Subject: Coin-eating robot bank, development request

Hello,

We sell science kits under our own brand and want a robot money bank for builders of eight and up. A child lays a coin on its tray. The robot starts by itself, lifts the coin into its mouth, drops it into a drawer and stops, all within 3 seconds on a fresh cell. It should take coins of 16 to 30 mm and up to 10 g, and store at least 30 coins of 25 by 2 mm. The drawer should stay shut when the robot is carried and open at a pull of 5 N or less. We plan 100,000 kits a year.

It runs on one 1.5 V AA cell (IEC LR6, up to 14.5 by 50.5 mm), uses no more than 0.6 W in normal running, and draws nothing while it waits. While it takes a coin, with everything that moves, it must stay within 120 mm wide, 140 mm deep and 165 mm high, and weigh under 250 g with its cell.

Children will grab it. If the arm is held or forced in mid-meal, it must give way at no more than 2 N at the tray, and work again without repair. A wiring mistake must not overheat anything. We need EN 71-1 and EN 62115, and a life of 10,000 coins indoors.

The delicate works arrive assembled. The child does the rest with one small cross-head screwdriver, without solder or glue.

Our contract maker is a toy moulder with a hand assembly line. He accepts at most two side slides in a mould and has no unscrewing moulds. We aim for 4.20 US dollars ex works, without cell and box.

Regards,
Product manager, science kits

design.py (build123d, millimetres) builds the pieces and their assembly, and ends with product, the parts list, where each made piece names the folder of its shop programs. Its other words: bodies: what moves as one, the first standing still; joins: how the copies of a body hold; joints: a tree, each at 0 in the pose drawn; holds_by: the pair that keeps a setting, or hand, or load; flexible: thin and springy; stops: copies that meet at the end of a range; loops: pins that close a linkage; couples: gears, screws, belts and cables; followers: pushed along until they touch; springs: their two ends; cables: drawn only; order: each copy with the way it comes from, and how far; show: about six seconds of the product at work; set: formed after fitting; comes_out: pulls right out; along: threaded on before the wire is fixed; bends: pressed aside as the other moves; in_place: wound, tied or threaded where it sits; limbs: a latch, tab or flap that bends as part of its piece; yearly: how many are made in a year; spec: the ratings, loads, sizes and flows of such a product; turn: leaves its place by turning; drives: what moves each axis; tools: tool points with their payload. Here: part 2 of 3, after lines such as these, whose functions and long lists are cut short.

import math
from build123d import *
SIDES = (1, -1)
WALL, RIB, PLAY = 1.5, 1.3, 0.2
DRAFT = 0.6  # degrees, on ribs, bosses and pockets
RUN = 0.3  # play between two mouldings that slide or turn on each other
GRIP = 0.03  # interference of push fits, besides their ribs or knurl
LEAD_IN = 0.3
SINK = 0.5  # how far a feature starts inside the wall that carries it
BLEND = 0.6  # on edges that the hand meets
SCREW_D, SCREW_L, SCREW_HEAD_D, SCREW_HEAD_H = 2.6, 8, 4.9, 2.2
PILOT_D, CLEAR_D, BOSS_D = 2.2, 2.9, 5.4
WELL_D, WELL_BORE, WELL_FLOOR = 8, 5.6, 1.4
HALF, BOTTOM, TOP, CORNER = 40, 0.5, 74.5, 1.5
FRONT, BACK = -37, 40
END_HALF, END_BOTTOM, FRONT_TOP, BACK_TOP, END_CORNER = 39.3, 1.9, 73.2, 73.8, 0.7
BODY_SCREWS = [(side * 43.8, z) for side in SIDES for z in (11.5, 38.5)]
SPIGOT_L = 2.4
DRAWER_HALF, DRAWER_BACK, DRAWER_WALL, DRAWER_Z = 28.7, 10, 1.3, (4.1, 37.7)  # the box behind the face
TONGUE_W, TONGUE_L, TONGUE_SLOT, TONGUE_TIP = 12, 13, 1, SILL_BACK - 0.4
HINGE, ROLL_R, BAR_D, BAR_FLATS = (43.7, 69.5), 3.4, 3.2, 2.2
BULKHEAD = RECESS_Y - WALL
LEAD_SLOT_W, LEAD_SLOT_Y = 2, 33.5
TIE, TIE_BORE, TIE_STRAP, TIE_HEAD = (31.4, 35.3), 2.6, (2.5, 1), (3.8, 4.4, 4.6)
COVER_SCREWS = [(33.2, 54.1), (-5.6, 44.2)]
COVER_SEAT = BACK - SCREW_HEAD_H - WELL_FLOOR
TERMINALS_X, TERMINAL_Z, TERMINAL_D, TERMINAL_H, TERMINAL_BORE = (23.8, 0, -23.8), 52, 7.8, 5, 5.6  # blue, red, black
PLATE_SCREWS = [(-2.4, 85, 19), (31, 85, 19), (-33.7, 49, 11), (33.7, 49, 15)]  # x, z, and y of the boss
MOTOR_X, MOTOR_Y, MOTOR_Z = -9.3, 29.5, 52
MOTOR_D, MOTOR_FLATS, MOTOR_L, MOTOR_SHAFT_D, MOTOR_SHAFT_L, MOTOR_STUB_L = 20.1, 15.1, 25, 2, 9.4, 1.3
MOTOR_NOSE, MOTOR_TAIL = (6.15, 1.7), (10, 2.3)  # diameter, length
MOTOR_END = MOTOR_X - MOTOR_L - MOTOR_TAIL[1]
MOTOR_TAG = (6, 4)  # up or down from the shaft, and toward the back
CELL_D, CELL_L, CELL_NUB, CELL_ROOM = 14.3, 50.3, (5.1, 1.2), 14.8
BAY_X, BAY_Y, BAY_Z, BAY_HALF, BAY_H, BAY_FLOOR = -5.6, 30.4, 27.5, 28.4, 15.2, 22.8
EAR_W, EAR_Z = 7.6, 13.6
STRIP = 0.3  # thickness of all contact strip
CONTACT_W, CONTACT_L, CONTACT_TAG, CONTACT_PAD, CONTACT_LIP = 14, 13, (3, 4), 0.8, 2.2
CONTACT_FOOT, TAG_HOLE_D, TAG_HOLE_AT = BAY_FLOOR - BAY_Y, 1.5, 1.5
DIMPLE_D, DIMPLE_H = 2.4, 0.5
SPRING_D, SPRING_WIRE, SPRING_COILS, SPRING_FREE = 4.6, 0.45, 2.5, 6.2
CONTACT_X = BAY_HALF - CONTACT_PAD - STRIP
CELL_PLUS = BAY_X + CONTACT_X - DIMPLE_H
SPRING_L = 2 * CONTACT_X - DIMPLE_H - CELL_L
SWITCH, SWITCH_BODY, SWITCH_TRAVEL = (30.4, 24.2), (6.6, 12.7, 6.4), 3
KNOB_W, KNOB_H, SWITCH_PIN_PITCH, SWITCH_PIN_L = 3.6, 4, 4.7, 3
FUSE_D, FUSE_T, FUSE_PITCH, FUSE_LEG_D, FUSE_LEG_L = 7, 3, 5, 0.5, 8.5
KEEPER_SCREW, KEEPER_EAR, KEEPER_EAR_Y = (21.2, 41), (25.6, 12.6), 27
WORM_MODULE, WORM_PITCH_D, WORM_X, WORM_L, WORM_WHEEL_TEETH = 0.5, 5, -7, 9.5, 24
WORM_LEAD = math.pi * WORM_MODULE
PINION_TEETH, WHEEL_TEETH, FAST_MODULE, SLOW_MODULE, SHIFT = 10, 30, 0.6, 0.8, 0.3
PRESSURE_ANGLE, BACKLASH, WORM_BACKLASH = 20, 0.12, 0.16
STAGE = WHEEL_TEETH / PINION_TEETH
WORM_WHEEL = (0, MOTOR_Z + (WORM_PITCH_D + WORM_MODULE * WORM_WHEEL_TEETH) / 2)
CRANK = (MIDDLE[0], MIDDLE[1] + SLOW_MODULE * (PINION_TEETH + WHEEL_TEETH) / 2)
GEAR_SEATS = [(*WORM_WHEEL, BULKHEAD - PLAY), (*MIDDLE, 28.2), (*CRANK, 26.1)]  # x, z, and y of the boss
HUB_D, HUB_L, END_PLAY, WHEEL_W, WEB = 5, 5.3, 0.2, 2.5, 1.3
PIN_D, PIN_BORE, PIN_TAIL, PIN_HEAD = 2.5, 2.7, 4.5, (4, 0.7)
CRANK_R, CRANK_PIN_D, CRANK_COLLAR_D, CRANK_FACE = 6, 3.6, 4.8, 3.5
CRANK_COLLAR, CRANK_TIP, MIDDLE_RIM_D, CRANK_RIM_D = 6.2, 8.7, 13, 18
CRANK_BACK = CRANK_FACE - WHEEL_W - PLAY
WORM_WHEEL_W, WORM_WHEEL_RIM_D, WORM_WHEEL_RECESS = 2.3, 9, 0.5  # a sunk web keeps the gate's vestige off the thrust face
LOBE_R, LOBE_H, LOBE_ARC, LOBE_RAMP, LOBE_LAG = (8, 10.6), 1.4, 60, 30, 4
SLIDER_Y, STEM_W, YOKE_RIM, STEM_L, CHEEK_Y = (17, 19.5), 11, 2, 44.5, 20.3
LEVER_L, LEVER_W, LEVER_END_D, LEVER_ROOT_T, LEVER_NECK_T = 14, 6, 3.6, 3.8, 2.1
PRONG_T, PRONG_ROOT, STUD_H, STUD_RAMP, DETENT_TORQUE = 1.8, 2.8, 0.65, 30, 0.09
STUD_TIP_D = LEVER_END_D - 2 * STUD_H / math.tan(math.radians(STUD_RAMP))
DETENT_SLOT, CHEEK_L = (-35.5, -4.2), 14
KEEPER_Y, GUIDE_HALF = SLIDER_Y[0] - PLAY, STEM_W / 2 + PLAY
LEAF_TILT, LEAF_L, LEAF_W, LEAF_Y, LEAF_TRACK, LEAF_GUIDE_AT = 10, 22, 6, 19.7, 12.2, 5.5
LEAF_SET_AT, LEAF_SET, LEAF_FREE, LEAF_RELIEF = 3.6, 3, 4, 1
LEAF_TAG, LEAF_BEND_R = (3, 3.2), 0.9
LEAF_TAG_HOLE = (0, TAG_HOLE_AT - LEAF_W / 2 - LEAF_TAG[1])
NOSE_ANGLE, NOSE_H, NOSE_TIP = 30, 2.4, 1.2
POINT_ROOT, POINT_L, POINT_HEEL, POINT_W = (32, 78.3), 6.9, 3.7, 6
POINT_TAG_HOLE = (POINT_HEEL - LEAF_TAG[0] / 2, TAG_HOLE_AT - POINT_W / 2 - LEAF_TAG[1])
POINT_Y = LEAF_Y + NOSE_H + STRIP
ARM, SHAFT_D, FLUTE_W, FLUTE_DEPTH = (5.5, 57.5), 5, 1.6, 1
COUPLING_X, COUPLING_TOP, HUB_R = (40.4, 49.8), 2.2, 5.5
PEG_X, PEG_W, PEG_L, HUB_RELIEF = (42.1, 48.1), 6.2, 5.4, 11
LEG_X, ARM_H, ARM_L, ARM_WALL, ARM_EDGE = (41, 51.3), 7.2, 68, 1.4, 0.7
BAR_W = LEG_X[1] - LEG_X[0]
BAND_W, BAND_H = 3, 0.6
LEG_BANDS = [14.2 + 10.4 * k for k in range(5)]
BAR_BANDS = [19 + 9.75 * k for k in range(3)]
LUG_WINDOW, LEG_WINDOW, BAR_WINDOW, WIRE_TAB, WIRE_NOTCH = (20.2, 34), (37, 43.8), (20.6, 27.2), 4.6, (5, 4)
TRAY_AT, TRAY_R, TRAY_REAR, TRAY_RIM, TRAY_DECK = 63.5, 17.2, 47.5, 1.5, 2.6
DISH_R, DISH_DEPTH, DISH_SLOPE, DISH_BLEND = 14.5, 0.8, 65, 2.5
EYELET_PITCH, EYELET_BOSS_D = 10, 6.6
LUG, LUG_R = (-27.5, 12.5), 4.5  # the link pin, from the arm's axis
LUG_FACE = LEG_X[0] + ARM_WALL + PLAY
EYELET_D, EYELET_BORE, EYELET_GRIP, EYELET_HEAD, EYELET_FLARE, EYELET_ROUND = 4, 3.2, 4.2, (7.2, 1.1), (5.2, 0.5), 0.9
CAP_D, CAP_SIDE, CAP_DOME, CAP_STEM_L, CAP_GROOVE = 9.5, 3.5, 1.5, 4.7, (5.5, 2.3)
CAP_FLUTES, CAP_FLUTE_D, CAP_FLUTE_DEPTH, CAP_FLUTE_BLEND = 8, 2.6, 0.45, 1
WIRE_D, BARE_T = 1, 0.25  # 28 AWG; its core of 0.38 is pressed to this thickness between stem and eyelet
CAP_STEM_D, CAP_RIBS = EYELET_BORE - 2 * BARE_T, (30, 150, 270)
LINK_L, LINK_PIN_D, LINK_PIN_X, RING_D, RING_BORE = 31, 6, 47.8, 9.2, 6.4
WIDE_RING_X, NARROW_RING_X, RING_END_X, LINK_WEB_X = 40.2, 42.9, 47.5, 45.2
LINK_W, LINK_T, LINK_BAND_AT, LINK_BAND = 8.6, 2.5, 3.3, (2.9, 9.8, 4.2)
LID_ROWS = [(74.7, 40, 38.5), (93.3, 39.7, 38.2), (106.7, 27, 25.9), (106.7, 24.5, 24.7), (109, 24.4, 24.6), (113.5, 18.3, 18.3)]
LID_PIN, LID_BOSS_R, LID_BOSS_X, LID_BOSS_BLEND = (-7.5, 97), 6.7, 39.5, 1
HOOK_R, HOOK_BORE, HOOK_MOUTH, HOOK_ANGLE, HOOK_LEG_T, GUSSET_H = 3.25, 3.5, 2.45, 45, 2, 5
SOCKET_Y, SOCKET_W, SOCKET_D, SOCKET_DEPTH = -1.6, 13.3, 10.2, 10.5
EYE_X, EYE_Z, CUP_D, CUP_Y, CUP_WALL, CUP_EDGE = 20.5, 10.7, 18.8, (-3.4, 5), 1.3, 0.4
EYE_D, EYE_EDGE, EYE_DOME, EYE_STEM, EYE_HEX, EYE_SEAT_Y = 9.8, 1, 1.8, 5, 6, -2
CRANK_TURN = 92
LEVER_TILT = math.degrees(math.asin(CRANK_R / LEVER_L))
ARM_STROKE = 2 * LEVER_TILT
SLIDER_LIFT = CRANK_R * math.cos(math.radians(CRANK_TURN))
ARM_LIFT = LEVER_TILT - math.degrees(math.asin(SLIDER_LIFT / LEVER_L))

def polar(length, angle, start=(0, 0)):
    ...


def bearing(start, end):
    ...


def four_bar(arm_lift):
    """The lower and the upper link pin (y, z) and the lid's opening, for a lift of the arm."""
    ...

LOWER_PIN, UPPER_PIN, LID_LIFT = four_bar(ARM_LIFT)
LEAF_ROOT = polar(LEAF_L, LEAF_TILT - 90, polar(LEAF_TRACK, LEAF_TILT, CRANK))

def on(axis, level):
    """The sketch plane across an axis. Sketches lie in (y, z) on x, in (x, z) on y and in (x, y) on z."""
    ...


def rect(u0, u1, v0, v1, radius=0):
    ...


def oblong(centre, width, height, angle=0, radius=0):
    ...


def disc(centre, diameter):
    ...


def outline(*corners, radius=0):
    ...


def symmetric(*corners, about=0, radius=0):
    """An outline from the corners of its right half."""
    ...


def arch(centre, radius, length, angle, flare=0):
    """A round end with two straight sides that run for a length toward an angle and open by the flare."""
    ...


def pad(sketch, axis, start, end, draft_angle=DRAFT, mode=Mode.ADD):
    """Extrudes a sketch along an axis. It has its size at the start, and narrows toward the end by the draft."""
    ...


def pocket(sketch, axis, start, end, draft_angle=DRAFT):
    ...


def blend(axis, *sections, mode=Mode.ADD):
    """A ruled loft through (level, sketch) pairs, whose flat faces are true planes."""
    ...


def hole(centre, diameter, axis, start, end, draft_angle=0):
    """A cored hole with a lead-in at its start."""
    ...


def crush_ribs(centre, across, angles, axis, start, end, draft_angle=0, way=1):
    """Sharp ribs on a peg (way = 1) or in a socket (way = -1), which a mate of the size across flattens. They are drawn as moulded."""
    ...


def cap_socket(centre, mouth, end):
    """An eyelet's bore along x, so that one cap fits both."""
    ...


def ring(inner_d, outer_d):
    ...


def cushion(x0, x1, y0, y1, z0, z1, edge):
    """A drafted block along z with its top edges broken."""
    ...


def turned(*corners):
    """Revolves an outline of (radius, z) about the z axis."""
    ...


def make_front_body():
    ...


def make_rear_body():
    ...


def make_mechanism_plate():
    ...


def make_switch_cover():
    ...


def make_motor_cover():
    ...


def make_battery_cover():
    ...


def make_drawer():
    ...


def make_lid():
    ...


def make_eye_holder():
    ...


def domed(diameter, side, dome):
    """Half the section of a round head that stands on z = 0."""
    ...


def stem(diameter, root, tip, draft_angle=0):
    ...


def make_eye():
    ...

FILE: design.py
def cap_outline():
    """Flutes that blend into round lobes."""
    with BuildSketch() as plan:
        Circle(CAP_D / 2)
        with PolarLocations((CAP_D + CAP_FLUTE_D) / 2 - CAP_FLUTE_DEPTH, CAP_FLUTES, 180 / CAP_FLUTES):
            Circle(CAP_FLUTE_D / 2, mode=Mode.SUBTRACT)
        fillet([v for v in plan.vertices() if abs(v.Y) > 0.1], CAP_FLUTE_BLEND)
    return plan.sketch


def make_cap():
    with BuildPart() as cap:
        revolve(domed(CAP_D + PLAY, CAP_SIDE, CAP_DOME), Axis.Z)
        pad(cap_outline(), "z", 0, CAP_SIDE + CAP_DOME, 1, Mode.INTERSECT)
        pocket(disc((0, 0), CAP_GROOVE[0]), "z", 0, CAP_GROOVE[1], 0)
        pad(disc((0, 0), CAP_STEM_D), "z", CAP_GROOVE[1], 0, 0)
        stem(CAP_STEM_D, 0, -CAP_STEM_L, DRAFT)
        crush_ribs((0, 0), EYELET_BORE, CAP_RIBS, "z", CAP_GROOVE[1], 0)
        crush_ribs((0, 0), EYELET_BORE, CAP_RIBS, "z", 0, SINK - CAP_STEM_L, DRAFT)
    return cap.part


# ---------------------------------------------------------------- arm, links and shaft

ARM_TOP, ARM_BOTTOM = ARM_H / 2, -ARM_H / 2
DISH_Z = TRAY_DECK - DISH_DEPTH
TRAY_EYELETS = [(0, -TRAY_AT + side * EYELET_PITCH / 2) for side in SIDES]  # blue behind, red in front
CHANNEL_X, CHANNEL_Y = sum(LEG_X) / 2, BAR_W / 2 - ARM_L


def arm_plan(inset, end):
    """The U of legs and cross bar."""
    return symmetric((LEG_X[1] - inset, inset - ARM_L), (LEG_X[1] - inset, end), (LEG_X[0] + inset, end), (LEG_X[0] + inset, BAR_W - ARM_L - inset))


def arm_windows():
    """Windows in the arm's top (x0, x1, y0, y1): under the two link pins, and over the three wire tabs."""
    x0, x1 = LUG_FACE, LEG_X[1] - ARM_WALL - PLAY
    y0, y1 = ARM_WALL + PLAY - ARM_L, BAR_W - ARM_L - ARM_WALL - PLAY
    return [(x0, x1, -LUG_WINDOW[1], -LUG_WINDOW[0]), (-x1, -x0, -LUG_WINDOW[1], -LUG_WINDOW[0]), (x0, x1, -LEG_WINDOW[1], -LEG_WINDOW[0]), (x0, x1, y0, y1), (*BAR_WINDOW, y0, y1)]


def wire_tabs():
    """The three tabs that keep the wires in the channel."""
    return [rect(x1 - WIRE_TAB, x1 + SINK, y0 + RIB, y1 - RIB) if x1 > LEG_X[0] else rect(x0 + RIB, x1 - RIB, y0 - SINK, y0 + WIRE_TAB) for x0, x1, y0, y1 in arm_windows()[2:]]


def arm_hub(side):
    with BuildPart() as hub:
        pad(disc((0, 0), 2 * HUB_R), "x", side * (LEG_X[0] - SINK), side * (LEG_X[1] + BAND_H + GRIP), 0)
        fillet(hub.faces().sort_by(Axis.X, reverse=side < 0)[-1].edges(), BLEND + PLAY)
        blend("z", *[(z, rect(side * (LEG_X[0] + 0.1 + lean), side * (LEG_X[1] + BAND_H - lean), -2 * HUB_R, 2 * HUB_R)) for z, lean in ((-HUB_R - 1, 0.15), (0, 0), (HUB_R + 1, 0.15))], mode=Mode.INTERSECT)
    return hub.part


def arm_peg(side):
    """An H that fills its socket fore and aft over the whole depth, and so carries the torque by its form; two crush ribs only keep it in."""
    centre, width, tip = (side * sum(PEG_X) / 2, 0), PEG_X[1] - PEG_X[0], COUPLING_TOP - PEG_L + LEAD_IN
    foot = PEG_W - 2 * (COUPLING_TOP - tip - LEAD_IN) * math.tan(math.radians(DRAFT))
    rows = ((COUPLING_TOP, 0, PEG_W), (tip + LEAD_IN, PLAY, foot), (tip, PLAY + 2 * LEAD_IN, foot - 2 * LEAD_IN))
    with BuildPart() as peg:
        blend("z", *[(z, oblong(centre, width - play, length)) for z, play, length in rows])
        crush_ribs(centre, width + 2 * GRIP, (0, 180), "z", COUPLING_TOP, tip + SINK, DRAFT)
    return peg.part


def make_coin_arm():
    """About the middle of its axis, level."""
    tray, band_top = (0, -TRAY_AT), ARM_TOP + BAND_H
    with BuildPart() as arm:
        with BuildSketch() as plan:
            add(arm_plan(0, -1))
            fillet(plan.vertices().group_by(Axis.Y)[0], 1.5)
        arm.pending_faces.clear()
        pad(plan.sketch, "z", ARM_BOTTOM, ARM_TOP)
        chamfer(arm.faces().sort_by(Axis.Z)[-1].edges(), ARM_EDGE)
        for side in SIDES:
            for y in LEG_BANDS:
                cushion(side * (LEG_X[0] + PLAY), side * (LEG_X[1] + BAND_H), -y - BAND_W / 2, -y + BAND_W / 2, ARM_BOTTOM, band_top, SINK)
            for x in BAR_BANDS:
                cushion(side * x - BAND_W / 2, side * x + BAND_W / 2, -ARM_L - BAND_H, BAR_W - ARM_L + BAND_H, ARM_BOTTOM, band_top, SINK)
            # hub: a hood and an end disc round the shaft's coupling, and a peg that enters it
            add(arm_hub(side))
            pocket(rect(side * HALF, side * (COUPLING_X[1] + LEAD_IN), -HUB_RELIEF, HUB_R + WALL), "z", -HUB_R - 1, COUPLING_TOP)
            add(arm_peg(side))
            for way in SIDES:
                pocket(rect(side * (PEG_X[0] + WALL), side * (PEG_X[1] - WALL), way * RIB / 2, way * (PEG_W + PLAY) / 2), "z", COUPLING_TOP - PEG_L, COUPLING_TOP + 1)
        # tray: a rim open toward the mouth, a deck and a shallow dish
        with BuildPart():
            pad(arch(tray, TRAY_R, TRAY_AT - TRAY_REAR, 90), "z", ARM_BOTTOM, band_top - LEAD_IN)
            pad(arch(tray, TRAY_R - 0.1, TRAY_AT - TRAY_REAR - 0.1, 90), "z", band_top - LEAD_IN, band_top + 0.1, 40)
        inner = arch(tray, TRAY_R - TRAY_RIM, TRAY_AT - TRAY_REAR + 1, 90)
        pocket(inner, "z", band_top + 1, TRAY_DECK, 1)
        pocket(inner, "z", ARM_BOTTOM, TRAY_DECK - WALL)
        pad(disc(tray, 2 * DISH_R), "z", TRAY_DECK - WALL, DISH_Z - WALL, 45)
        pocket(disc(tray, 2 * DISH_R), "z", TRAY_DECK, DISH_Z, DISH_SLOPE)
        fillet([e for e in arm.edges(Select.LAST).filter_by(GeomType.CIRCLE) if e.is_closed], DISH_BLEND)
        for eyelet in TRAY_EYELETS:
            pad(disc(eyelet, EYELET_BOSS_D), "z", DISH_Z - WALL, DISH_Z - EYELET_GRIP, 1)
            pocket(disc(eyelet, EYELET_D + PLAY / 2), "z", DISH_Z - EYELET_GRIP, DISH_Z, -DRAFT)
        # the channel under legs and cross bar; on the right it opens into the tray
        with BuildPart(mode=Mode.SUBTRACT):
            pad(arm_plan(ARM_WALL, -HUB_RELIEF - ARM_WALL), "z", ARM_BOTTOM, ARM_TOP - ARM_WALL)
            pocket(rect(-TRAY_R - 0.1, TRAY_R + 0.1, -2 * ARM_L, 0), "z", ARM_TOP, ARM_BOTTOM, 1)
        pocket(oblong((TRAY_R - 1, CHANNEL_Y), *WIRE_NOTCH), "z", ARM_BOTTOM, DISH_Z - WALL)
        for tab in wire_tabs():
            pad(tab, "z", ARM_BOTTOM, ARM_TOP - ARM_WALL, 0)
        for window in arm_windows():
            pocket(rect(*window), "z", band_top + 1, ARM_TOP - ARM_WALL, 0)
            pocket(rect(*window), "z", ARM_TOP - ARM_WALL, ARM_BOTTOM + RIB)
        # lugs with hollow pins for the links
        for side in SIDES:
            with BuildPart():
                pad(arch(LUG, LUG_R, LUG[1] - ARM_TOP + 1, -90, 1), "x", side * HALF, side * LUG_FACE, 0)
                pad(rect(side * LEG_X[0], side * LEG_X[1], -ARM_L, 0), "z", ARM_BOTTOM, LUG[1] + 2 * LUG_R, DRAFT, Mode.INTERSECT)
            pad(disc(LUG, LINK_PIN_D + 0.1), "x", side * LUG_FACE, side * LINK_PIN_X)
            cap_socket(LUG, side * LINK_PIN_X, side * LEG_X[0])
    return arm.part


def make_link():
    """The narrow ring about z at the origin, the wide one along x; z is outward, from the middle of the web."""
    with BuildPart() as link:
        for way in SIDES:
            pad(rect(0, LINK_L, -LINK_W / 2, LINK_W / 2), "z", 0, way * LINK_T / 2, 3)
            for side in SIDES:
                pad(oblong((LINK_L / 2 + side * LINK_BAND_AT, 0), *LINK_BAND[:2]), "z", 0, way * LINK_BAND[2] / 2, 3)
        for x, inner in ((0, NARROW_RING_X), (LINK_L, WIDE_RING_X)):
            for end in (inner, RING_END_X):
                pad(disc((x, 0), RING_D), "z", 0, end - LINK_WEB_X)
                fillet([e for e in link.edges(Select.LAST).filter_by(GeomType.CIRCLE) if abs(e.center().Z - end + LINK_WEB_X) < 0.01], LEAD_IN)
            hole((x, 0), RING_BORE + PLAY / 2, "z", inner - LINK_WEB_X, RING_END_X - LINK_WEB_X, DRAFT)
    return link.part


def lever_section():
    with BuildSketch() as lever:
        add(outline((0, LEVER_ROOT_T / 2), (LEVER_L - 3, LEVER_NECK_T / 2), (LEVER_L, LEVER_NECK_T / 2), (LEVER_L, -LEVER_NECK_T / 2), (LEVER_L - 3, -LEVER_NECK_T / 2), (0, -LEVER_ROOT_T / 2)))
        add(disc((LEVER_L, 0), LEVER_END_D))
    return lever.sketch.moved(Location((0, 0, 0), LEVER_TILT))


def coupling(side):
    with BuildPart() as block:
        pad(arch((0, 0), HUB_R, COUPLING_TOP, 90), "x", side * HALF, side * LEG_X[1], 0)
        blend("z", *[(z, rect(side * (COUPLING_X[0] + lean), side * (COUPLING_X[1] - lean), -2 * HUB_R, 2 * HUB_R)) for z, lean in ((-HUB_R - 1, 0.12), (0, 0), (HUB_R, 0.1))], mode=Mode.INTERSECT)
    return block.part


def make_arm_shaft():
    """About the middle of its axis, with the arm level."""
    lever_x, journal = (CRANK[0] - LEVER_W / 2, CRANK[0] + LEVER_W / 2), HALF - WALL - 1
    with BuildPart() as shaft:
        pad(disc((0, 0), SHAFT_D), "x", -COUPLING_X[0] - 1, COUPLING_X[0] + 1, 0)
        with BuildPart():  # the forked lever and its studs
            pad(lever_section(), "x", *lever_x, 0)
            pocket(rect(lever_x[0] + PRONG_T, lever_x[1] - PRONG_T, PRONG_ROOT, 2 * LEVER_L, SINK), "z", -LEVER_L, LEVER_L, 0)
            for way, x in zip((-1, 1), lever_x):
                pad(disc(polar(LEVER_L, LEVER_TILT), LEVER_END_D), "x", x, x + way * STUD_H, 90 - STUD_RAMP)
        for x0, x1 in ((-journal, lever_x[0] - WALL), (lever_x[1] + WALL, journal)):
            for way in SIDES:
                pocket(rect(x0, x1, -FLUTE_W / 2, FLUTE_W / 2), "z", way * SHAFT_D / 2, way * (SHAFT_D / 2 - FLUTE_DEPTH), 3)
        for side in SIDES:
            add(coupling(side))
            socket = [side * x for x in PEG_X] + [-PEG_W / 2, PEG_W / 2]
            pocket(rect(*socket), "z", COUPLING_TOP, COUPLING_TOP - PEG_L)
            pocket(rect(*socket), "z", COUPLING_TOP - LEAD_IN, COUPLING_TOP, -45)
    return shaft.part


def make_slider():
    """About the middle of the yoke's slot."""
    (front, back), slot_h, drop = SLIDER_Y, CRANK_PIN_D + RUN, ARM[1] - CRANK[1]
    slot_l, rail = 2 * CRANK_R + slot_h + 2 * RUN, (LEVER_W + PLAY) / 2
    notches = symmetric((rail, drop - LEVER_END_D / 2), (rail + STUD_H, drop - STUD_TIP_D / 2), (rail + STUD_H, drop + STUD_TIP_D / 2), (rail, drop + LEVER_END_D / 2))
    yoke_x, yoke_z = slot_l / 2 + YOKE_RIM, slot_h / 2 + YOKE_RIM
    with BuildPart() as slider:
        pad(symmetric((STEM_W / 2, -STEM_L), (STEM_W / 2, -yoke_z), (yoke_x, -yoke_z), (yoke_x, yoke_z), radius=1), "y", front, back, 0)
        pad(oblong((0, drop), STEM_W, CHEEK_L), "y", back, CHEEK_Y, 0)
        pocket(oblong((0, 0), slot_l, slot_h, radius=slot_h / 2 - 0.1), "y", front, back, 0)
        for opening in (rect(-rail, rail, *DETENT_SLOT, SINK), notches):
            pocket(opening, "y", front, CHEEK_Y, 0)
            pocket(opening, "y", front + LEAD_IN, front, -45)
    return slider.part


# ---------------------------------------------------------------- gears


def teeth(module, count, shift, backlash=BACKLASH):
    """An involute wheel with a tooth on +x; each wheel of a pair gives half the backlash."""
    alpha, pitch_r = math.radians(PRESSURE_ANGLE), module * count / 2
    base_r, tip_r, root_r = pitch_r * math.cos(alpha), pitch_r + module * (1 + shift - (0.1 if shift > 0 else 0)), pitch_r - module * (1.25 - shift)
    half = (module * (math.pi / 2 + 2 * shift * math.tan(alpha)) - backlash / 2) / (2 * pitch_r) + math.tan(alpha) - alpha

    def flank(radius, tooth, side):
        roll = math.acos(min(base_r / radius, 1))
        return polar(radius, 360 * tooth / count + side * math.degrees(half - math.tan(roll) + roll))

    start_r = max(base_r, root_r)
    with BuildSketch() as wheel:
        with BuildLine():
            for k in range(count):
                for side in SIDES:
                    ThreePointArc(*[flank(start_r + (tip_r - start_r) * t, k, side) for t in (0, 0.45, 1)])
                    if root_r < base_r:
                        Line(flank(root_r, k, side), flank(base_r, k, side))
                ThreePointArc(flank(tip_r, k, -1), polar(tip_r, 360 * k / count), flank(tip_r, k, 1))
                ThreePointArc(flank(root_r, k, 1), polar(root_r, 360 * (k + 0.5) / count), flank(root_r, k + 1, -1))
        make_face()
    return wheel.sketch


def make_worm_wheel():
    """z = 0 is the hub's face toward its boss, as on the other two gears."""
    with BuildPart() as gear:
        pad(teeth(WORM_MODULE, WORM_WHEEL_TEETH, 0, WORM_BACKLASH), "z", 0, WORM_WHEEL_W, 0)
        pocket(ring(HUB_D, WORM_WHEEL_RIM_D), "z", 0, WORM_WHEEL_RECESS, 0)
        pad(teeth(FAST_MODULE, PINION_TEETH, SHIFT), "z", WORM_WHEEL_W, HUB_L, 0)
        hole((0, 0), PIN_BORE, "z", HUB_L, 0)
    return gear.part


def make_middle_gear():
    with BuildPart() as gear:
        pad(teeth(FAST_MODULE, WHEEL_TEETH, -SHIFT), "z", 0, WHEEL_W, 0)
        pocket(ring(HUB_D, MIDDLE_RIM_D), "z", 0, WHEEL_W - WEB, 0)
        pad(teeth(SLOW_MODULE, PINION_TEETH, SHIFT), "z", WHEEL_W, HUB_L, 0)
        hole((0, 0), PIN_BORE, "z", HUB_L, 0)
    return gear.part


def make_crank_gear():
    """The crank pin stands on +x. The lobe on its face opens the hold-on switch when the arm is down."""
    collar, tip, rim = CRANK_COLLAR, CRANK_TIP, CRANK_BACK
    with BuildPart() as gear:
        pad(teeth(SLOW_MODULE, WHEEL_TEETH, -SHIFT), "z", rim, CRANK_FACE, 0)
        pocket(disc((0, 0), CRANK_RIM_D), "z", rim, CRANK_FACE - WEB, 0)
        pad(disc((0, 0), HUB_D), "z", 0, CRANK_FACE, 0)
        pad(disc((0, 0), HUB_D), "z", CRANK_FACE, HUB_L, 0)
        pad(disc((CRANK_R, 0), CRANK_COLLAR_D), "z", CRANK_FACE, collar, 0)
        blend("z", *[(z, disc((CRANK_R, 0), d)) for z, d in ((collar, CRANK_PIN_D), (tip - LEAD_IN, CRANK_PIN_D), (tip, CRANK_PIN_D - 2 * LEAD_IN))])
        pocket(disc((CRANK_R, 0), CRANK_COLLAR_D - 2 * RIB), "z", CRANK_FACE - WEB, collar - RIB, 0)
        with BuildPart():
            sector = outline((0, 0), *[polar(2 * LOBE_R[1], LEAF_TILT - 90 - LOBE_LAG + side * LOBE_ARC / 2) for side in SIDES])
            pad(sector, "z", CRANK_FACE + LOBE_H, CRANK_FACE, LOBE_RAMP - 90)
            pad(ring(*[2 * r for r in LOBE_R]), "z", CRANK_FACE, CRANK_FACE + LOBE_H, 0, Mode.INTERSECT)
        hole((0, 0), PIN_BORE, "z", HUB_L, 0)
    return gear.part


def make_worm():
    """Right-hand, single start; the groove passes +x at z = 0."""
    tip_r, root_r = WORM_PITCH_D / 2 + WORM_MODULE, WORM_PITCH_D / 2 - 1.2 * WORM_MODULE
    half = [WORM_LEAD / 4 + (r - WORM_PITCH_D / 2) * math.tan(math.radians(PRESSURE_ANGLE)) + BACKLASH / 4 for r in (root_r, tip_r + 0.1)]
    with BuildPart() as turn:
        with BuildLine():
            path = Helix(WORM_LEAD, WORM_LEAD, WORM_PITCH_D / 2)
        sweep(Plane.XZ * outline((root_r, -half[0]), (tip_r + 0.1, -half[1]), (tip_r + 0.1, half[1]), (root_r, half[0])), path, is_frenet=True)
    with BuildPart() as worm:
        pad(disc((0, 0), 2 * tip_r), "z", 0, WORM_L, 0)
        for k in range(-1, math.ceil(WORM_L / WORM_LEAD) + 1):
            add(turn.part.moved(Location((0, 0, k * WORM_LEAD))), mode=Mode.SUBTRACT, clean=False)
        hole((0, 0), MOTOR_SHAFT_D - GRIP, "z", 0, WORM_L)
        crush_ribs((0, 0), MOTOR_SHAFT_D, (0, 120, 240), "z", WORM_L, SINK, 0, -1)
    return worm.part


def make_gear_pin():
    """z = 0 is the face of its boss. Its end stops on the floor of the seat and leaves the gear its end play."""
    neck = HUB_L + 2 * END_PLAY
    with BuildPart() as pin:
        turned((0, -PIN_TAIL), (PIN_D / 2 - PLAY, -PIN_TAIL), (PIN_D / 2, LEAD_IN - PIN_TAIL), (PIN_D / 2, neck),
               (PIN_HEAD[0] / 2, neck), (PIN_HEAD[0] / 2, neck + PIN_HEAD[1] - PLAY), (PIN_HEAD[0] / 2 - PLAY, neck + PIN_HEAD[1]), (0, neck + PIN_HEAD[1]))
    return pin.part


# ---------------------------------------------------------------- eyelets


def make_eyelet():
    """As set: the head stands on z = 0, and the tail is flared under the grip."""
    bore, shank, (head_d, head_h), (flare_d, flare_h) = EYELET_BORE / 2, EYELET_D / 2, EYELET_HEAD, EYELET_FLARE
    with BuildPart() as eyelet:
        with BuildSketch(Plane.XZ) as section:
            add(outline((bore, head_h), (bore, -EYELET_GRIP - flare_h), (flare_d / 2, -EYELET_GRIP - flare_h), (flare_d / 2, -EYELET_GRIP), (shank, -EYELET_GRIP), (shank, 0), (head_d / 2, 0), (head_d / 2, head_h)))
            fillet(section.vertices().group_by(Axis.Y)[-1], EYELET_ROUND)
            fillet(section.vertices().group_by(Axis.Y)[0].sort_by(Axis.X)[0], SINK)
        revolve(axis=Axis.Z)
    return eyelet.part


def dimple(centre, diameter, height):
    """An emboss in strip that lies on z = 0."""
    pad(disc(centre, diameter + 2 * height), "z", STRIP, STRIP + height, 45)
    pocket(disc(centre, diameter + 2 * height), "z", 0, height, 45)


def cell_contact_outline(tag_end):
    """The right half of a cell contact."""
    return [(CONTACT_TAG[0] / 2, tag_end), (CONTACT_TAG[0] / 2, CONTACT_FOOT), (CONTACT_W / 2, CONTACT_FOOT), (CONTACT_W / 2, CONTACT_FOOT + CONTACT_L)]


def make_cell_contact():
    """About the cell's axis. Its solder tag passes the bay's floor and is bent over behind it."""
    under = CONTACT_FOOT - WALL
    with BuildPart() as contact:
        with BuildSketch(on("x", -CONTACT_TAG[0] / 2)):
            with BuildLine():
                FilletPolyline((CONTACT_FOOT, STRIP / 2), (under - STRIP / 2, STRIP / 2), (under - STRIP / 2, CONTACT_TAG[1]), radius=1.5 * STRIP)
            trace(line_width=STRIP)
        extrude(amount=CONTACT_TAG[0])
        pad(rect(-CONTACT_W / 2, CONTACT_W / 2, CONTACT_FOOT, CONTACT_FOOT + CONTACT_L, STRIP), "z", 0, STRIP, 0)
        dimple((0, 0), DIMPLE_D, DIMPLE_H)
        pocket(disc((0, CONTACT_TAG[1] - TAG_HOLE_AT), TAG_HOLE_D), "y", under, under - STRIP, 0)
    return contact.part


def leaf_outline(length):
    """The right half of the leaf: solder tag, and blade along +y from the screw."""
    half, (tag_w, tag_l) = LEAF_W / 2, LEAF_TAG
    return [(tag_w / 2, -half - tag_l), (tag_w / 2, -half), (half, -half), (half, length)]


def point_outline():
    """The fixed contact about its screw: the tongue toward -x, and the solder tag under the heel."""
    half, (tag_w, tag_l) = POINT_W / 2, LEAF_TAG
    return [(-POINT_L, half), (-POINT_L, -half), (POINT_HEEL - tag_w, -half), (POINT_HEEL - tag_w, -half - tag_l), (POINT_HEEL, -half - tag_l), (POINT_HEEL, half)]


def make_fixed_contact():
    with BuildPart() as contact:
        pad(outline(*point_outline(), radius=STRIP), "z", 0, STRIP, 0)
        pocket(disc((0, 0), CLEAR_D), "z", 0, STRIP, 0)
        pocket(disc(POINT_TAG_HOLE, TAG_HOLE_D), "z", 0, STRIP, 0)
    return contact.part


def nose_corners():
    """The corners (y, z) of the moving leaf's middle plane: it is set toward the gear, dips to its nose and rises again."""
    mid_r, angle, slope = LEAF_BEND_R + STRIP / 2, math.radians(NOSE_ANGLE), math.tan(math.radians(LEAF_SET))
    dip = NOSE_H + mid_r * (1 / math.cos(angle) - 1)
    nose, flank = (LEAF_L, STRIP / 2 - dip), (dip - slope * (LEAF_L - LEAF_SET_AT)) / (math.tan(angle) - slope)
    return [(LEAF_SET_AT, STRIP / 2), (LEAF_L - flank, nose[1] + flank * math.tan(angle)), nose, polar(NOSE_TIP + mid_r * math.tan(angle), NOSE_ANGLE, nose)]


def make_switch_leaf():
    """Drawn as it sits on the fixed contact; free, its blade stands LEAF_FREE degrees further."""
    corners, blade = nose_corners(), LEAF_W / 2
    with BuildPart() as leaf:
        with BuildSketch(on("x", -LEAF_W / 2)):
            with BuildLine():
                FilletPolyline((blade - 1, STRIP / 2), *corners, radius=LEAF_BEND_R + STRIP / 2)
            trace(line_width=STRIP)
        extrude(amount=LEAF_W)
        pad(symmetric(*leaf_outline(blade), radius=STRIP), "z", 0, STRIP, 0)
        pocket(disc((0, 0), CLEAR_D), "z", 0, STRIP, 0)
        pocket(disc(LEAF_TAG_HOLE, TAG_HOLE_D), "z", 0, STRIP, 0)
    return leaf.part


def make_cell_spring():
    with BuildPart() as spring:
        pad(ring(SPRING_D - 2 * SPRING_WIRE, SPRING_D), "z", 0, SPRING_L, 0)
    return spring.part


# ---------------------------------------------------------------- bought parts


def make_screw():
    """Pan head tapping screw with a cross recess."""
    with BuildPart() as screw:
        turned((0, -SCREW_L), (0.25, -SCREW_L), (SCREW_D / 2, 2.1 - SCREW_L), (SCREW_D / 2, 0), (SCREW_HEAD_D / 2, 0), (SCREW_HEAD_D / 2, 1.25), (1.65, 2.16), (0, 2.16))
        for angle in (0, 90):
            blend("z", (2.16, oblong((0, 0), 2.6, 0.6, angle)), (0.8, oblong((0, 0), 1, 0.6, angle)), mode=Mode.SUBTRACT)
    return screw.part


def make_cell():
    body_l, r = CELL_L - CELL_NUB[1], CELL_D / 2
    with BuildPart() as cell:
        turned((0, 0), (r - 0.4, 0), (r, 0.5), (r, body_l - 0.5), (r - 0.4, body_l), (CELL_NUB[0] / 2, body_l), (CELL_NUB[0] / 2, CELL_L), (0, CELL_L))
    return cell.part


def make_motor():
    """Shaft along +z from the front face, flats across y."""
    with BuildPart() as motor:
        pad(disc((0, 0), MOTOR_D), "z", 0, -MOTOR_L, 0)
        pad(oblong((0, 0), 2 * MOTOR_D, MOTOR_FLATS), "z", 0, -MOTOR_L, 0, Mode.INTERSECT)
        fillet(motor.faces().sort_by(Axis.Z)[-1].edges(), 1)
        pad(disc((0, 0), MOTOR_NOSE[0]), "z", 0, MOTOR_NOSE[1], 0)
        pad(disc((0, 0), MOTOR_TAIL[0]), "z", -MOTOR_L, -MOTOR_L - MOTOR_TAIL[1], 0)
        for side in SIDES:
            pad(oblong((side * MOTOR_TAG[0], -MOTOR_TAG[1]), 1.5, 0.4), "z", -MOTOR_L, -MOTOR_L - MOTOR_TAIL[1], 0)
        pocket(disc((0, 0), MOTOR_SHAFT_D + 0.05), "z", MOTOR_NOSE[1], MOTOR_END - MOTOR_X, 0)
    return motor.part


def make_motor_rotor():
    with BuildPart() as rotor:
        pad(disc((0, 0), MOTOR_SHAFT_D), "z", MOTOR_END - MOTOR_X - MOTOR_STUB_L, MOTOR_SHAFT_L, 0)
        chamfer(rotor.faces().sort_by(Axis.Z)[-1].edges(), PLAY)
    return rotor.part


def make_cable_tie():
    """Drawn tight round four wires along y, with its head toward +x and its tail cut off."""
    (width, thickness), (head_x, head_y, head_z) = TIE_STRAP, TIE_HEAD
    with BuildPart() as tie:
        pad(ring(TIE_BORE, TIE_BORE + 2 * thickness), "y", -width / 2, width / 2, 0)
        pad(oblong(((TIE_BORE + head_x) / 2 + PLAY, 0), head_x, head_z, radius=SINK), "y", -head_y / 2, head_y / 2, 0)
    return tie.part

def make_fuse():
    """A radial PTC disc across y. Its legs point up, and are cranked to the level of its rear face."""
    crank = FUSE_T / 2
    with BuildPart() as fuse:
        pad(disc((0, 0), FUSE_D), "y", -FUSE_T / 2, FUSE_T / 2, 0)
        fillet(fuse.edges().filter_by(GeomType.CIRCLE), SINK)
        for side in SIDES:
            with BuildLine() as leg:
                FilletPolyline(*[(side * FUSE_PITCH / 2, y, z) for y, z in ((0, 0), (0, FUSE_D / 2), (crank, FUSE_D / 2 + crank), (crank, FUSE_LEG_L))], radius=1)
            sweep(disc((side * FUSE_PITCH / 2, 0), FUSE_LEG_D), leg.line)
    return fuse.part


def make_slide_switch():
    """Its top face on y = 0, with three pins toward -y."""
    width, length, height = SWITCH_BODY
    with BuildPart() as switch:
        pad(oblong((0, 0), width, length), "y", 0, -height, 0)
        pocket(oblong((0, 0), KNOB_W + 0.1, KNOB_W + SWITCH_TRAVEL), "y", 0, -height / 2, 0)
        for k in (-1, 0, 1):
            pad(oblong((0, k * SWITCH_PIN_PITCH), 1.5, 0.5), "y", -height, -height - SWITCH_PIN_L, 0)
    return switch.part


def make_switch_knob():
    with BuildPart() as knob:
        pad(oblong((0, 0), KNOB_W, KNOB_W), "y", -SWITCH_BODY[2] / 2, KNOB_H, 0)
        chamfer(knob.faces().sort_by(Axis.Y)[-1].edges(), LEAD_IN)
    return knob.part


# ---------------------------------------------------------------- places


def facing(point, way, across=None):
    """Puts a piece at a point with its z axis along a way."""
    return Location(Plane(point, across or ((1, 0, 0) if way[0] == 0 else (0, 0, 1)), way))


FORWARD, BACKWARD, UP, DOWN, RIGHT, LEFT = (0, -1, 0), (0, 1, 0), (0, 0, 1), (0, 0, -1), (1, 0, 0), (-1, 0, 0)
ARM_PLACE = Pos(0, *ARM) * Rot(-ARM_LIFT, 0, 0)
LID_PLACE = Pos(0, *HINGE) * Rot(-LID_LIFT, 0, 0) * Pos(0, -HINGE[0], -HINGE[1])
HOLDER_PLACE = LID_PLACE * Pos(0, SOCKET_Y, LID_ROWS[-1][0])
LINK_WAY = (0, *polar(1, bearing(LOWER_PIN, UPPER_PIN)))
CRANK_ANGLE = 90 + CRANK_TURN
MIDDLE_ANGLE = 90 + 180 / PINION_TEETH - STAGE * (CRANK_ANGLE + 90)
WORM_WHEEL_ANGLE = 180 / PINION_TEETH - STAGE * (MIDDLE_ANGLE - 180)
WORM_ANGLE = 360 * (WORM_X - WORM_WHEEL[0]) / WORM_LEAD - WORM_WHEEL_TEETH * (WORM_WHEEL_ANGLE + 90)
GEAR_PLACES = [facing((x, y - END_PLAY, z), FORWARD) * Rot(0, 0, angle) for (x, z, y), angle in zip(GEAR_SEATS, (WORM_WHEEL_ANGLE, MIDDLE_ANGLE, CRANK_ANGLE))]
MOTOR_PLACE = facing((MOTOR_X, MOTOR_Y, MOTOR_Z), RIGHT)
LEAF_PLACE = facing((LEAF_ROOT[0], LEAF_Y, LEAF_ROOT[1]), FORWARD) * Rot(0, 0, LEAF_TILT)
POINT_PLACE = facing((POINT_ROOT[0], POINT_Y, POINT_ROOT[1]), FORWARD)
CONTACT_PLACES = [facing((BAY_X + side * (CONTACT_X + STRIP), BAY_Y, BAY_Z), (-side, 0, 0), (0, 0, side)) for side in SIDES]  # plus, minus
PLUS_TAG, MINUS_TAG = [tuple((place * Pos(0, CONTACT_FOOT - WALL - STRIP, CONTACT_TAG[1] - TAG_HOLE_AT)).position) for place in CONTACT_PLACES]
FUSE_PLACE = Pos(PLUS_TAG) * Pos(FUSE_PITCH / 2, -(FUSE_T + FUSE_LEG_D) / 2, CONTACT_TAG[0] / 2 - FUSE_LEG_L)  # one leg lies across the plus tag
TERMINAL_Y = BACK + TERMINAL_H
SCREW_PLACES = [
    *[facing((x, SPIGOT_L + WALL, z), BACKWARD) for x, z in BODY_SCREWS],  # 1 to 4
    *[facing((x, COVER_SEAT + WELL_FLOOR, z), BACKWARD) for x, z in (*COVER_SCREWS, (BAY_X, EAR_Z))],  # 5 to 7
    *[facing((x, y - WELL_FLOOR, z), FORWARD) for x, z, y in (*PLATE_SCREWS, (*KEEPER_EAR, KEEPER_EAR_Y))],  # 8 to 12
    facing((KEEPER_SCREW[0], KEEPER_Y - WALL, KEEPER_SCREW[1]), FORWARD),  # 13
    *[place * Pos(0, 0, STRIP) for place in (POINT_PLACE, LEAF_PLACE)],  # 14, 15
]
EYELET_PLACES = [*[ARM_PLACE * Pos(x, y, DISH_Z) for x, y in TRAY_EYELETS], *[facing((x, TERMINAL_Y, TERMINAL_Z), BACKWARD) for x in TERMINALS_X]]
CAP_PLACES = [
    *[ARM_PLACE * facing((x, y, DISH_Z - EYELET_GRIP - WIRE_D - 0.1), DOWN) for x, y in TRAY_EYELETS],  # 1, 2
    *[ARM_PLACE * facing((side * LINK_PIN_X, *LUG), (side, 0, 0)) for side in SIDES],  # 3, 4
    *[LID_PLACE * facing((side * LINK_PIN_X, *LID_PIN), (side, 0, 0)) for side in SIDES],  # 5, 6
    *[facing((x, TERMINAL_Y + EYELET_HEAD[1] + BARE_T, TERMINAL_Z), BACKWARD) for x in TERMINALS_X],  # 7 to 9
]

if __name__ == "__main__":
    screw, cap, eyelet, eye, link, gear_pin, cell_contact = make_screw(), make_cap(), make_eyelet(), make_eye(), make_link(), make_gear_pin(), make_cell_contact()
    assembly = Compound(children=[
        Location() * make_rear_body(),  # Rear body-1
        Location() * make_front_body(),  # Front body-1
        Location() * make_mechanism_plate(),  # Mechanism plate-1
        Location() * make_switch_cover(),  # Switch cover-1
        Location() * make_motor_cover(),  # Motor cover-1
        Location() * make_battery_cover(),  # Battery cover-1
        Location() * make_drawer(),  # Drawer-1
        LID_PLACE * make_lid(),  # Lid-1
        HOLDER_PLACE * make_eye_holder(),  # Eye holder-1
        *[HOLDER_PLACE * facing((side * EYE_X, EYE_SEAT_Y, EYE_Z), FORWARD) * eye for side in SIDES],  # Eye
        ARM_PLACE * make_coin_arm(),  # Coin arm-1
        ARM_PLACE * make_arm_shaft(),  # Arm shaft-1
        *[facing((side * LINK_WEB_X, *LOWER_PIN), (side, 0, 0), LINK_WAY) * link for side in SIDES],  # Link
        *[place * cap for place in CAP_PLACES],  # Cap
        *[place * eyelet for place in EYELET_PLACES],  # Eyelet
        Pos(CRANK[0], 0, CRANK[1] + SLIDER_LIFT) * make_slider(),  # Slider-1
        GEAR_PLACES[0] * make_worm_wheel(),  # Worm wheel-1
        GEAR_PLACES[1] * make_middle_gear(),  # Middle gear-1
        GEAR_PLACES[2] * make_crank_gear(),  # Crank gear-1
        *[facing((x, y, z), FORWARD) * gear_pin for x, z, y in GEAR_SEATS],  # Gear pin
        MOTOR_PLACE * make_motor(),  # Motor-1
        MOTOR_PLACE * make_motor_rotor(),  # Motor rotor-1
        facing((WORM_X, MOTOR_Y, MOTOR_Z), RIGHT) * Rot(0, 0, WORM_ANGLE) * make_worm(),  # Worm-1
        LEAF_PLACE * make_switch_leaf(),  # Switch leaf-1
        POINT_PLACE * make_fixed_contact(),  # Fixed contact-1
        *[place * cell_contact for place in CONTACT_PLACES],  # Cell contact
        facing((BAY_X - CONTACT_X, BAY_Y, BAY_Z), RIGHT) * make_cell_spring(),  # Cell spring-1
        facing((CELL_PLUS - CELL_L, BAY_Y, BAY_Z), RIGHT) * make_cell(),  # Cell-1
        FUSE_PLACE * make_fuse(),  # Fuse-1
        Pos(SWITCH[0], BACK - WALL, SWITCH[1]) * make_slide_switch(),  # Slide switch-1
        Pos(SWITCH[0], BACK - WALL, SWITCH[1] + SWITCH_TRAVEL / 2) * make_switch_knob(),  # Switch knob-1
        Pos(TIE[0], BACK - WALL - TIE_HEAD[1] / 2, TIE[1]) * make_cable_tie(),  # Cable tie-1
        *[place * screw for place in SCREW_PLACES],  # Screw
    ])


# ---------------------------------------------------------------- wiring


def at(place, *point):
    return list((place * Pos(*point)).position)


def lead(colour, *stretches):
    """A wire through (body, points) stretches."""
    return {"d": WIRE_D, "finish": f"{colour} plastic", "through": [[body, list(point)] for body, points in stretches for point in points]}


TERMINAL_ANGLES = [(-65, -95, 10), (-70, -115, 40), (-70, 160)]  # whence the wires come to the blue, the red and the black terminal


def terminal(index, wire):
    """The last two points of a wire's insulation, which ends under a rear cap."""
    return [(x, TERMINAL_Y + EYELET_HEAD[1] / 2, z) for x, z in (polar(r, TERMINAL_ANGLES[index][wire], (TERMINALS_X[index], TERMINAL_Z)) for r in (CAP_D / 2 + 2, EYELET_HEAD[0] / 2))]


def bare_end(body, place, angle, path):
    """A stripped end: over the rim of an eyelet and into its bore, where the cap's stem wedges it between two ribs."""
    return {"d": BARE_T, "finish": "nickel", "through": [[body, at(place, *polar(r, angle), z)] for r, z in path]}


IN_BORE, HEAD_MID, UNDER_FLARE = (EYELET_BORE - BARE_T) / 2, EYELET_HEAD[1] - EYELET_ROUND, -EYELET_GRIP - EYELET_FLARE[1] - BARE_T / 2
OVER_HEAD = [*[polar(EYELET_ROUND + BARE_T / 2, angle, (EYELET_HEAD[0] / 2 - EYELET_ROUND, HEAD_MID)) for angle in (20, 55, 90)],
             *[polar(EYELET_ROUND + BARE_T / 2, angle, (EYELET_BORE / 2 + EYELET_ROUND, HEAD_MID)) for angle in (120, 150, 180)], (IN_BORE, -1), (IN_BORE, -2.5)]
OVER_FLARE = [(EYELET_FLARE[0] / 2, UNDER_FLARE), *[polar(SINK + BARE_T / 2, angle, (EYELET_BORE / 2 + SINK, -EYELET_GRIP)) for angle in (270, 225, 180)], (IN_BORE, -3), (IN_BORE, -1.5)]


def through_tie(right, up):
    """One of the four places in the cable tie, which stops a pull on the wires at the inside of their slot."""
    return [(TIE[0] + right * WIRE_D / 2, y, TIE[1] + up * WIRE_D / 2) for y in (BULKHEAD + 1, BACK - 5, BACK - 2)]


def arm_lead(index):
    """From a tray eyelet along the channel and over the three tabs, out under the hub."""
    (x, y), side, under = TRAY_EYELETS[index], SIDES[index] * 0.7, DISH_Z - EYELET_GRIP - WIRE_D / 2 - 0.05
    path = [(x + EYELET_FLARE[0] / 2, y, under), (7, y, under), (14, CHANNEL_Y + side, -1.6), (19, CHANNEL_Y + side, -1.2), (30, CHANNEL_Y + side, -1), (CHANNEL_X - 6, CHANNEL_Y + side, -1),
            (CHANNEL_X - 1.6 - side, CHANNEL_Y + 1.6 + side, -1), (CHANNEL_X - side, CHANNEL_Y + 7, -1), (CHANNEL_X - side, -LEG_WINDOW[0], -1), (CHANNEL_X - side, -25, -1.8), (CHANNEL_X - side, -14, -5)]
    return [at(ARM_PLACE, *point) for point in path]


def motor_lead(side):
    z = MOTOR_Z + side * MOTOR_TAG[0]
    return [(MOTOR_X - MOTOR_L - 1.5, LEAD_SLOT_Y, z), (-END_HALF, LEAD_SLOT_Y + 0.3, z), (-HALF - 3, BACK - 2, z), (-HALF - 1, BACK + 2.5, z - 0.5)]


FUSE_END = at(FUSE_PLACE, FUSE_PITCH / 2, FUSE_T / 2, FUSE_LEG_L)
LEAF_END, POINT_END = at(LEAF_PLACE, *LEAF_TAG_HOLE, STRIP), at(POINT_PLACE, *POINT_TAG_HOLE, STRIP)
SWITCH_PINS = [(SWITCH[0], BACK - WALL - SWITCH_BODY[2] - SWITCH_PIN_L, SWITCH[1] + k * SWITCH_PIN_PITCH) for k in (0, 1)]  # common, on


# ---------------------------------------------------------------- product


def copies(name, *numbers):
    return [f"{name}-{n}" for n in numbers]


def moulded(folder, material, finish):
    return {"folder": folder, "material": material, "finish": finish}


def put(names, way, travel=40):
    return {"put": [names] if isinstance(names, str) else names, "from": list(way), "travel": travel}


def hinge(name, body, point, axis, carrier="frame", **more):
    return {"name": name, "type": "hinge", "on": carrier, "moves": body, "at": list(point), "axis": list(axis), **more}


BLACK, ORANGE, NATURAL, POM = "#17181a plastic", "#f9a51f plastic", "white plastic", "acetal (POM)"
MOTOR_NAME, SWITCH_NAME = "brushed DC motor, 130 size, 1.5 V 0.6 W, slow winding, 6000 rpm", "slide switch SPDT, 3 mm travel, 30 V 3 A"
ARM_UP, LID_UP, LID_BACK = (0, *polar(1, 90 - ARM_LIFT)), (0, *polar(1, 90 - LID_LIFT)), (0, *polar(1, -LID_LIFT))
LID_TURNED = 180 - HOOK_ANGLE - LID_LIFT
ARM_RATIO = WORM_WHEEL_TEETH * STAGE * STAGE * LEVER_L / CRANK_R  # at mid-stroke, where it is least
VOLTS, LOOP_OHMS = 1.5, 1.8  # the winding has 1.45 ohm, cell and fuse 0.15 each, the leads 0.05
MOTOR_K, IDLE_AMPS, MOTOR_LOAD, MOTOR_RATED, EFFICIENCY = 0.002, 0.12, 0.0002, 0.0006, 0.2  # N m per A; torques in N m
MOTOR_STALL = MOTOR_K * (VOLTS / LOOP_OHMS - IDLE_AMPS)  # 0.14 N m at the arm: the detent gives first
MOTOR_RPM = (MOTOR_STALL - MOTOR_LOAD) * LOOP_OHMS / MOTOR_K**2 * 30 / math.pi  # 5300 with lid and coin, 2.5 s a cycle

product = {
    "name": "Coin-eating money bank robot",
    "yearly": 100000,
    "pieces": {
        "Rear body": moulded("rear_body", "ABS", BLACK),
        "Front body": moulded("front_body", "ABS", BLACK),
        "Mechanism plate": moulded("mechanism_plate", "ABS", BLACK),
        "Switch cover": moulded("switch_cover", "ABS", BLACK),
        "Motor cover": moulded("motor_cover", "ABS", ORANGE),
        "Battery cover": moulded("battery_cover", "ABS", BLACK),
        "Drawer": moulded("drawer", "ABS", ORANGE),
        "Lid": moulded("lid", "ABS", ORANGE),
        "Eye holder": moulded("eye_holder", "ABS", BLACK),
        "Eye": moulded("eye", "ABS", ORANGE),
        "Coin arm": moulded("coin_arm", "ABS", ORANGE),
        "Link": moulded("link", "ABS", BLACK),
        "Cap": moulded("cap", "ABS", ORANGE),
        "Arm shaft": moulded("arm_shaft", POM, BLACK),
        "Slider": moulded("slider", POM, NATURAL),
        "Worm": moulded("worm", POM, NATURAL),
        "Worm wheel": moulded("worm_wheel", POM, NATURAL),
        "Middle gear": moulded("middle_gear", POM, NATURAL),
        "Crank gear": moulded("crank_gear", POM, NATURAL),
        "Gear pin": {"folder": "gear_pin", "material": "cold-heading steel C10C", "finish": "zinc steel"},
        "Eyelet": {"folder": "eyelet", "material": "brass C260", "finish": "nickel", "set": True},
        "Cell contact": {"folder": "cell_contact", "material": "brass C260", "finish": "nickel", "set": True},
        "Cell spring": {"folder": "cell_spring", "material": "spring steel", "finish": "nickel"},
        "Switch leaf": {"folder": "switch_leaf", "material": "phosphor bronze", "finish": "silver", "flexible": True},
        "Fixed contact": {"folder": "fixed_contact", "material": "phosphor bronze", "finish": "silver"},
        "Motor": {"bought": MOTOR_NAME, "material": "steel", "finish": "zinc steel", "grams": 15.1},
        "Motor rotor": {"bought": MOTOR_NAME, "material": "steel", "finish": "steel", "grams": 0.9},
        "Slide switch": {"bought": SWITCH_NAME, "material": "steel", "finish": "zinc steel", "grams": 1.2},
        "Switch knob": {"bought": SWITCH_NAME, "material": POM, "finish": BLACK, "grams": 0.1},
        "Cell": {"bought": "CELL AA", "grams": 23},
        "Fuse": {"bought": "resettable fuse (PTC), radial, 16 V, 0.75 A hold, 1.3 A trip, 0.15 ohm", "material": "copper", "finish": "yellow plastic", "grams": 0.3},
        "Cable tie": {"bought": "cable tie 2.5 x 100", "material": "PA6", "finish": NATURAL, "grams": 0.1},
        "Screw": {"bought": f"TAPPING {SCREW_D}x{SCREW_L}"},
    },
    "bodies": {
        "frame": ["Rear body-1", "Front body-1"],
        "arm": ["Coin arm-1", "Arm shaft-1", *copies("Eyelet", 1, 2), *copies("Cap", 1, 2, 3, 4)],
        "lid": ["Lid-1", "Eye holder-1", *copies("Eye", 1, 2), *copies("Cap", 5, 6)],
        "right link": ["Link-1"],
        "left link": ["Link-2"],
        "slider": ["Slider-1"],
        "crank": ["Crank gear-1"],
        "middle gear": ["Middle gear-1"],
        "worm wheel": ["Worm wheel-1"],
        "rotor": ["Motor rotor-1", "Worm-1"],
        "drawer": ["Drawer-1"],
        "knob": ["Switch knob-1"],
    },
    "joins": [
        ["Worm-1", "Motor rotor-1", "press"],
        *[[pin, "Rear body-1", "press"] for pin in copies("Gear pin", 1, 2, 3)],
        *[[name, "Coin arm-1", "stake"] for name in copies("Eyelet", 1, 2)],
        *[[name, "Motor cover-1", "stake"] for name in copies("Eyelet", 3, 4, 5)],
        *[[f"Cap-{n}", seat, "press"] for n, seat in enumerate([*copies("Eyelet", 1, 2), *2 * ["Coin arm-1"], *2 * ["Lid-1"], *copies("Eyelet", 3, 4, 5)], 1)],
        ["Coin arm-1", "Arm shaft-1", "press"],
        ["Eye holder-1", "Lid-1", "press"],
        *[[name, "Eye holder-1", "press"] for name in copies("Eye", 1, 2)],
        ["Cell spring-1", "Cell contact-2", "solder"],
        ["Fuse-1", "Cell contact-1", "solder"],
        *[[name, "Rear body-1", "stake"] for name in copies("Cell contact", 1, 2)],  # their tags are bent over, not upset
    ],
    "joints": [
        hinge("crank", "crank", at(GEAR_PLACES[2], 0, 0, HUB_L / 2), FORWARD),
        hinge("middle gear", "middle gear", at(GEAR_PLACES[1], 0, 0, HUB_L / 2), FORWARD),
        hinge("worm wheel", "worm wheel", at(GEAR_PLACES[0], 0, 0, HUB_L / 2), FORWARD),
        hinge("rotor", "rotor", (MOTOR_X, MOTOR_Y, MOTOR_Z), RIGHT),
        {"name": "slider", "type": "slide", "on": "frame", "moves": "slider", "at": [CRANK[0], sum(SLIDER_Y) / 2, ARM[1]], "axis": list(UP)},
        hinge("arm", "arm", (0, *ARM), LEFT, range=[-ARM_LIFT, ARM_STROKE - ARM_LIFT]),
        hinge("lid", "lid", (0, *HINGE), LEFT, range=[four_bar(lift)[2] - LID_LIFT for lift in (0, ARM_STROKE)]),
        hinge("right link", "right link", (LINK_WEB_X, *LOWER_PIN), LEFT, "arm"),
        hinge("left link", "left link", (-LINK_WEB_X, *LOWER_PIN), LEFT, "arm"),
        {"name": "drawer", "type": "slide", "on": "frame", "moves": "drawer", "at": [0, FRONT, sum(DRAWER_Z) / 2], "axis": list(FORWARD), "range": [0, DRAWER_BACK - FRONT + 1], "comes_out": True, "holds_by": ["Drawer-1", "Front body-1"]},
        {"name": "switch", "type": "slide", "on": "frame", "moves": "knob", "at": [SWITCH[0], BACK, SWITCH[1]], "axis": list(UP), "range": [-SWITCH_TRAVEL, 0], "holds_by": ["Switch knob-1", "Slide switch-1"]},
    ],
    "limbs": [{"name": "drawer catch", "of": "Drawer-1", "box": [[-(TONGUE_W + TONGUE_SLOT) / 2, TONGUE_TIP - TONGUE_SLOT / 2, DRAWER_Z[0] - 1], [(TONGUE_W + TONGUE_SLOT) / 2, TONGUE_TIP + TONGUE_L, DRAWER_Z[0] + DRAWER_WALL + 1]],
               "at": [0, TONGUE_TIP + TONGUE_L, DRAWER_Z[0] + DRAWER_WALL / 2], "axis": list(LEFT), "range": [0, 4]}],
    "followers": [{"joint": "drawer catch", "between": ["Drawer-1", "Front body-1"], "toward": -1}],
    "stops": [{"joint": "drawer", "at": 0, "between": ["Drawer-1", "Front body-1"]}],
    "loops": [
        {"between": ["slider", "crank"], "type": "slot", "at": [polar(CRANK_R, CRANK_ANGLE, CRANK)[0], sum(SLIDER_Y) / 2, CRANK[1] + SLIDER_LIFT], "axis": list(FORWARD), "along": list(RIGHT)},
        {"between": ["slider", "arm"], "type": "slot", "at": at(ARM_PLACE, CRANK[0], *polar(LEVER_L, LEVER_TILT)), "axis": list(RIGHT), "along": list(BACKWARD)},
        *[{"between": [name, "lid"], "at": [side * LINK_WEB_X, *UPPER_PIN], "axis": list(RIGHT)} for name, side in zip(("right link", "left link"), SIDES)],
    ],
    "couples": [
        {"follows": "middle gear", "drive": "crank", "ratio": -STAGE, "between": ["Middle gear-1", "Crank gear-1"]},
        {"follows": "worm wheel", "drive": "middle gear", "ratio": -STAGE, "between": ["Worm wheel-1", "Middle gear-1"]},
        {"follows": "rotor", "drive": "worm wheel", "ratio": -WORM_WHEEL_TEETH, "between": ["Worm-1", "Worm wheel-1"]},
    ],
    "bends": [["Switch leaf-1", "Crank gear-1"]],  # by the lobe only; the worm holds the crank
    "springs": [{"copy": "Cell spring-1", "from": ["frame", [BAY_X - CONTACT_X, BAY_Y, BAY_Z]], "to": ["frame", [CELL_PLUS - CELL_L, BAY_Y, BAY_Z]]}],
    # The motor turns one way and the crank reverses the arm, so torque and speed vary; these are at mid-stroke
    "drives": [{"joint": "arm", "by": ["Motor-1", "Motor rotor-1"], "rated": round(MOTOR_RATED * ARM_RATIO * EFFICIENCY, 3), "peak": min(round(MOTOR_STALL * ARM_RATIO * EFFICIENCY, 3), DETENT_TORQUE), "speed": round(6 * MOTOR_RPM / ARM_RATIO), "brake": False}],
    "tools": [{"on": "Coin arm-1", "at": at(ARM_PLACE, 0, -TRAY_AT, TRAY_DECK), "payload_kg": 0.01}],
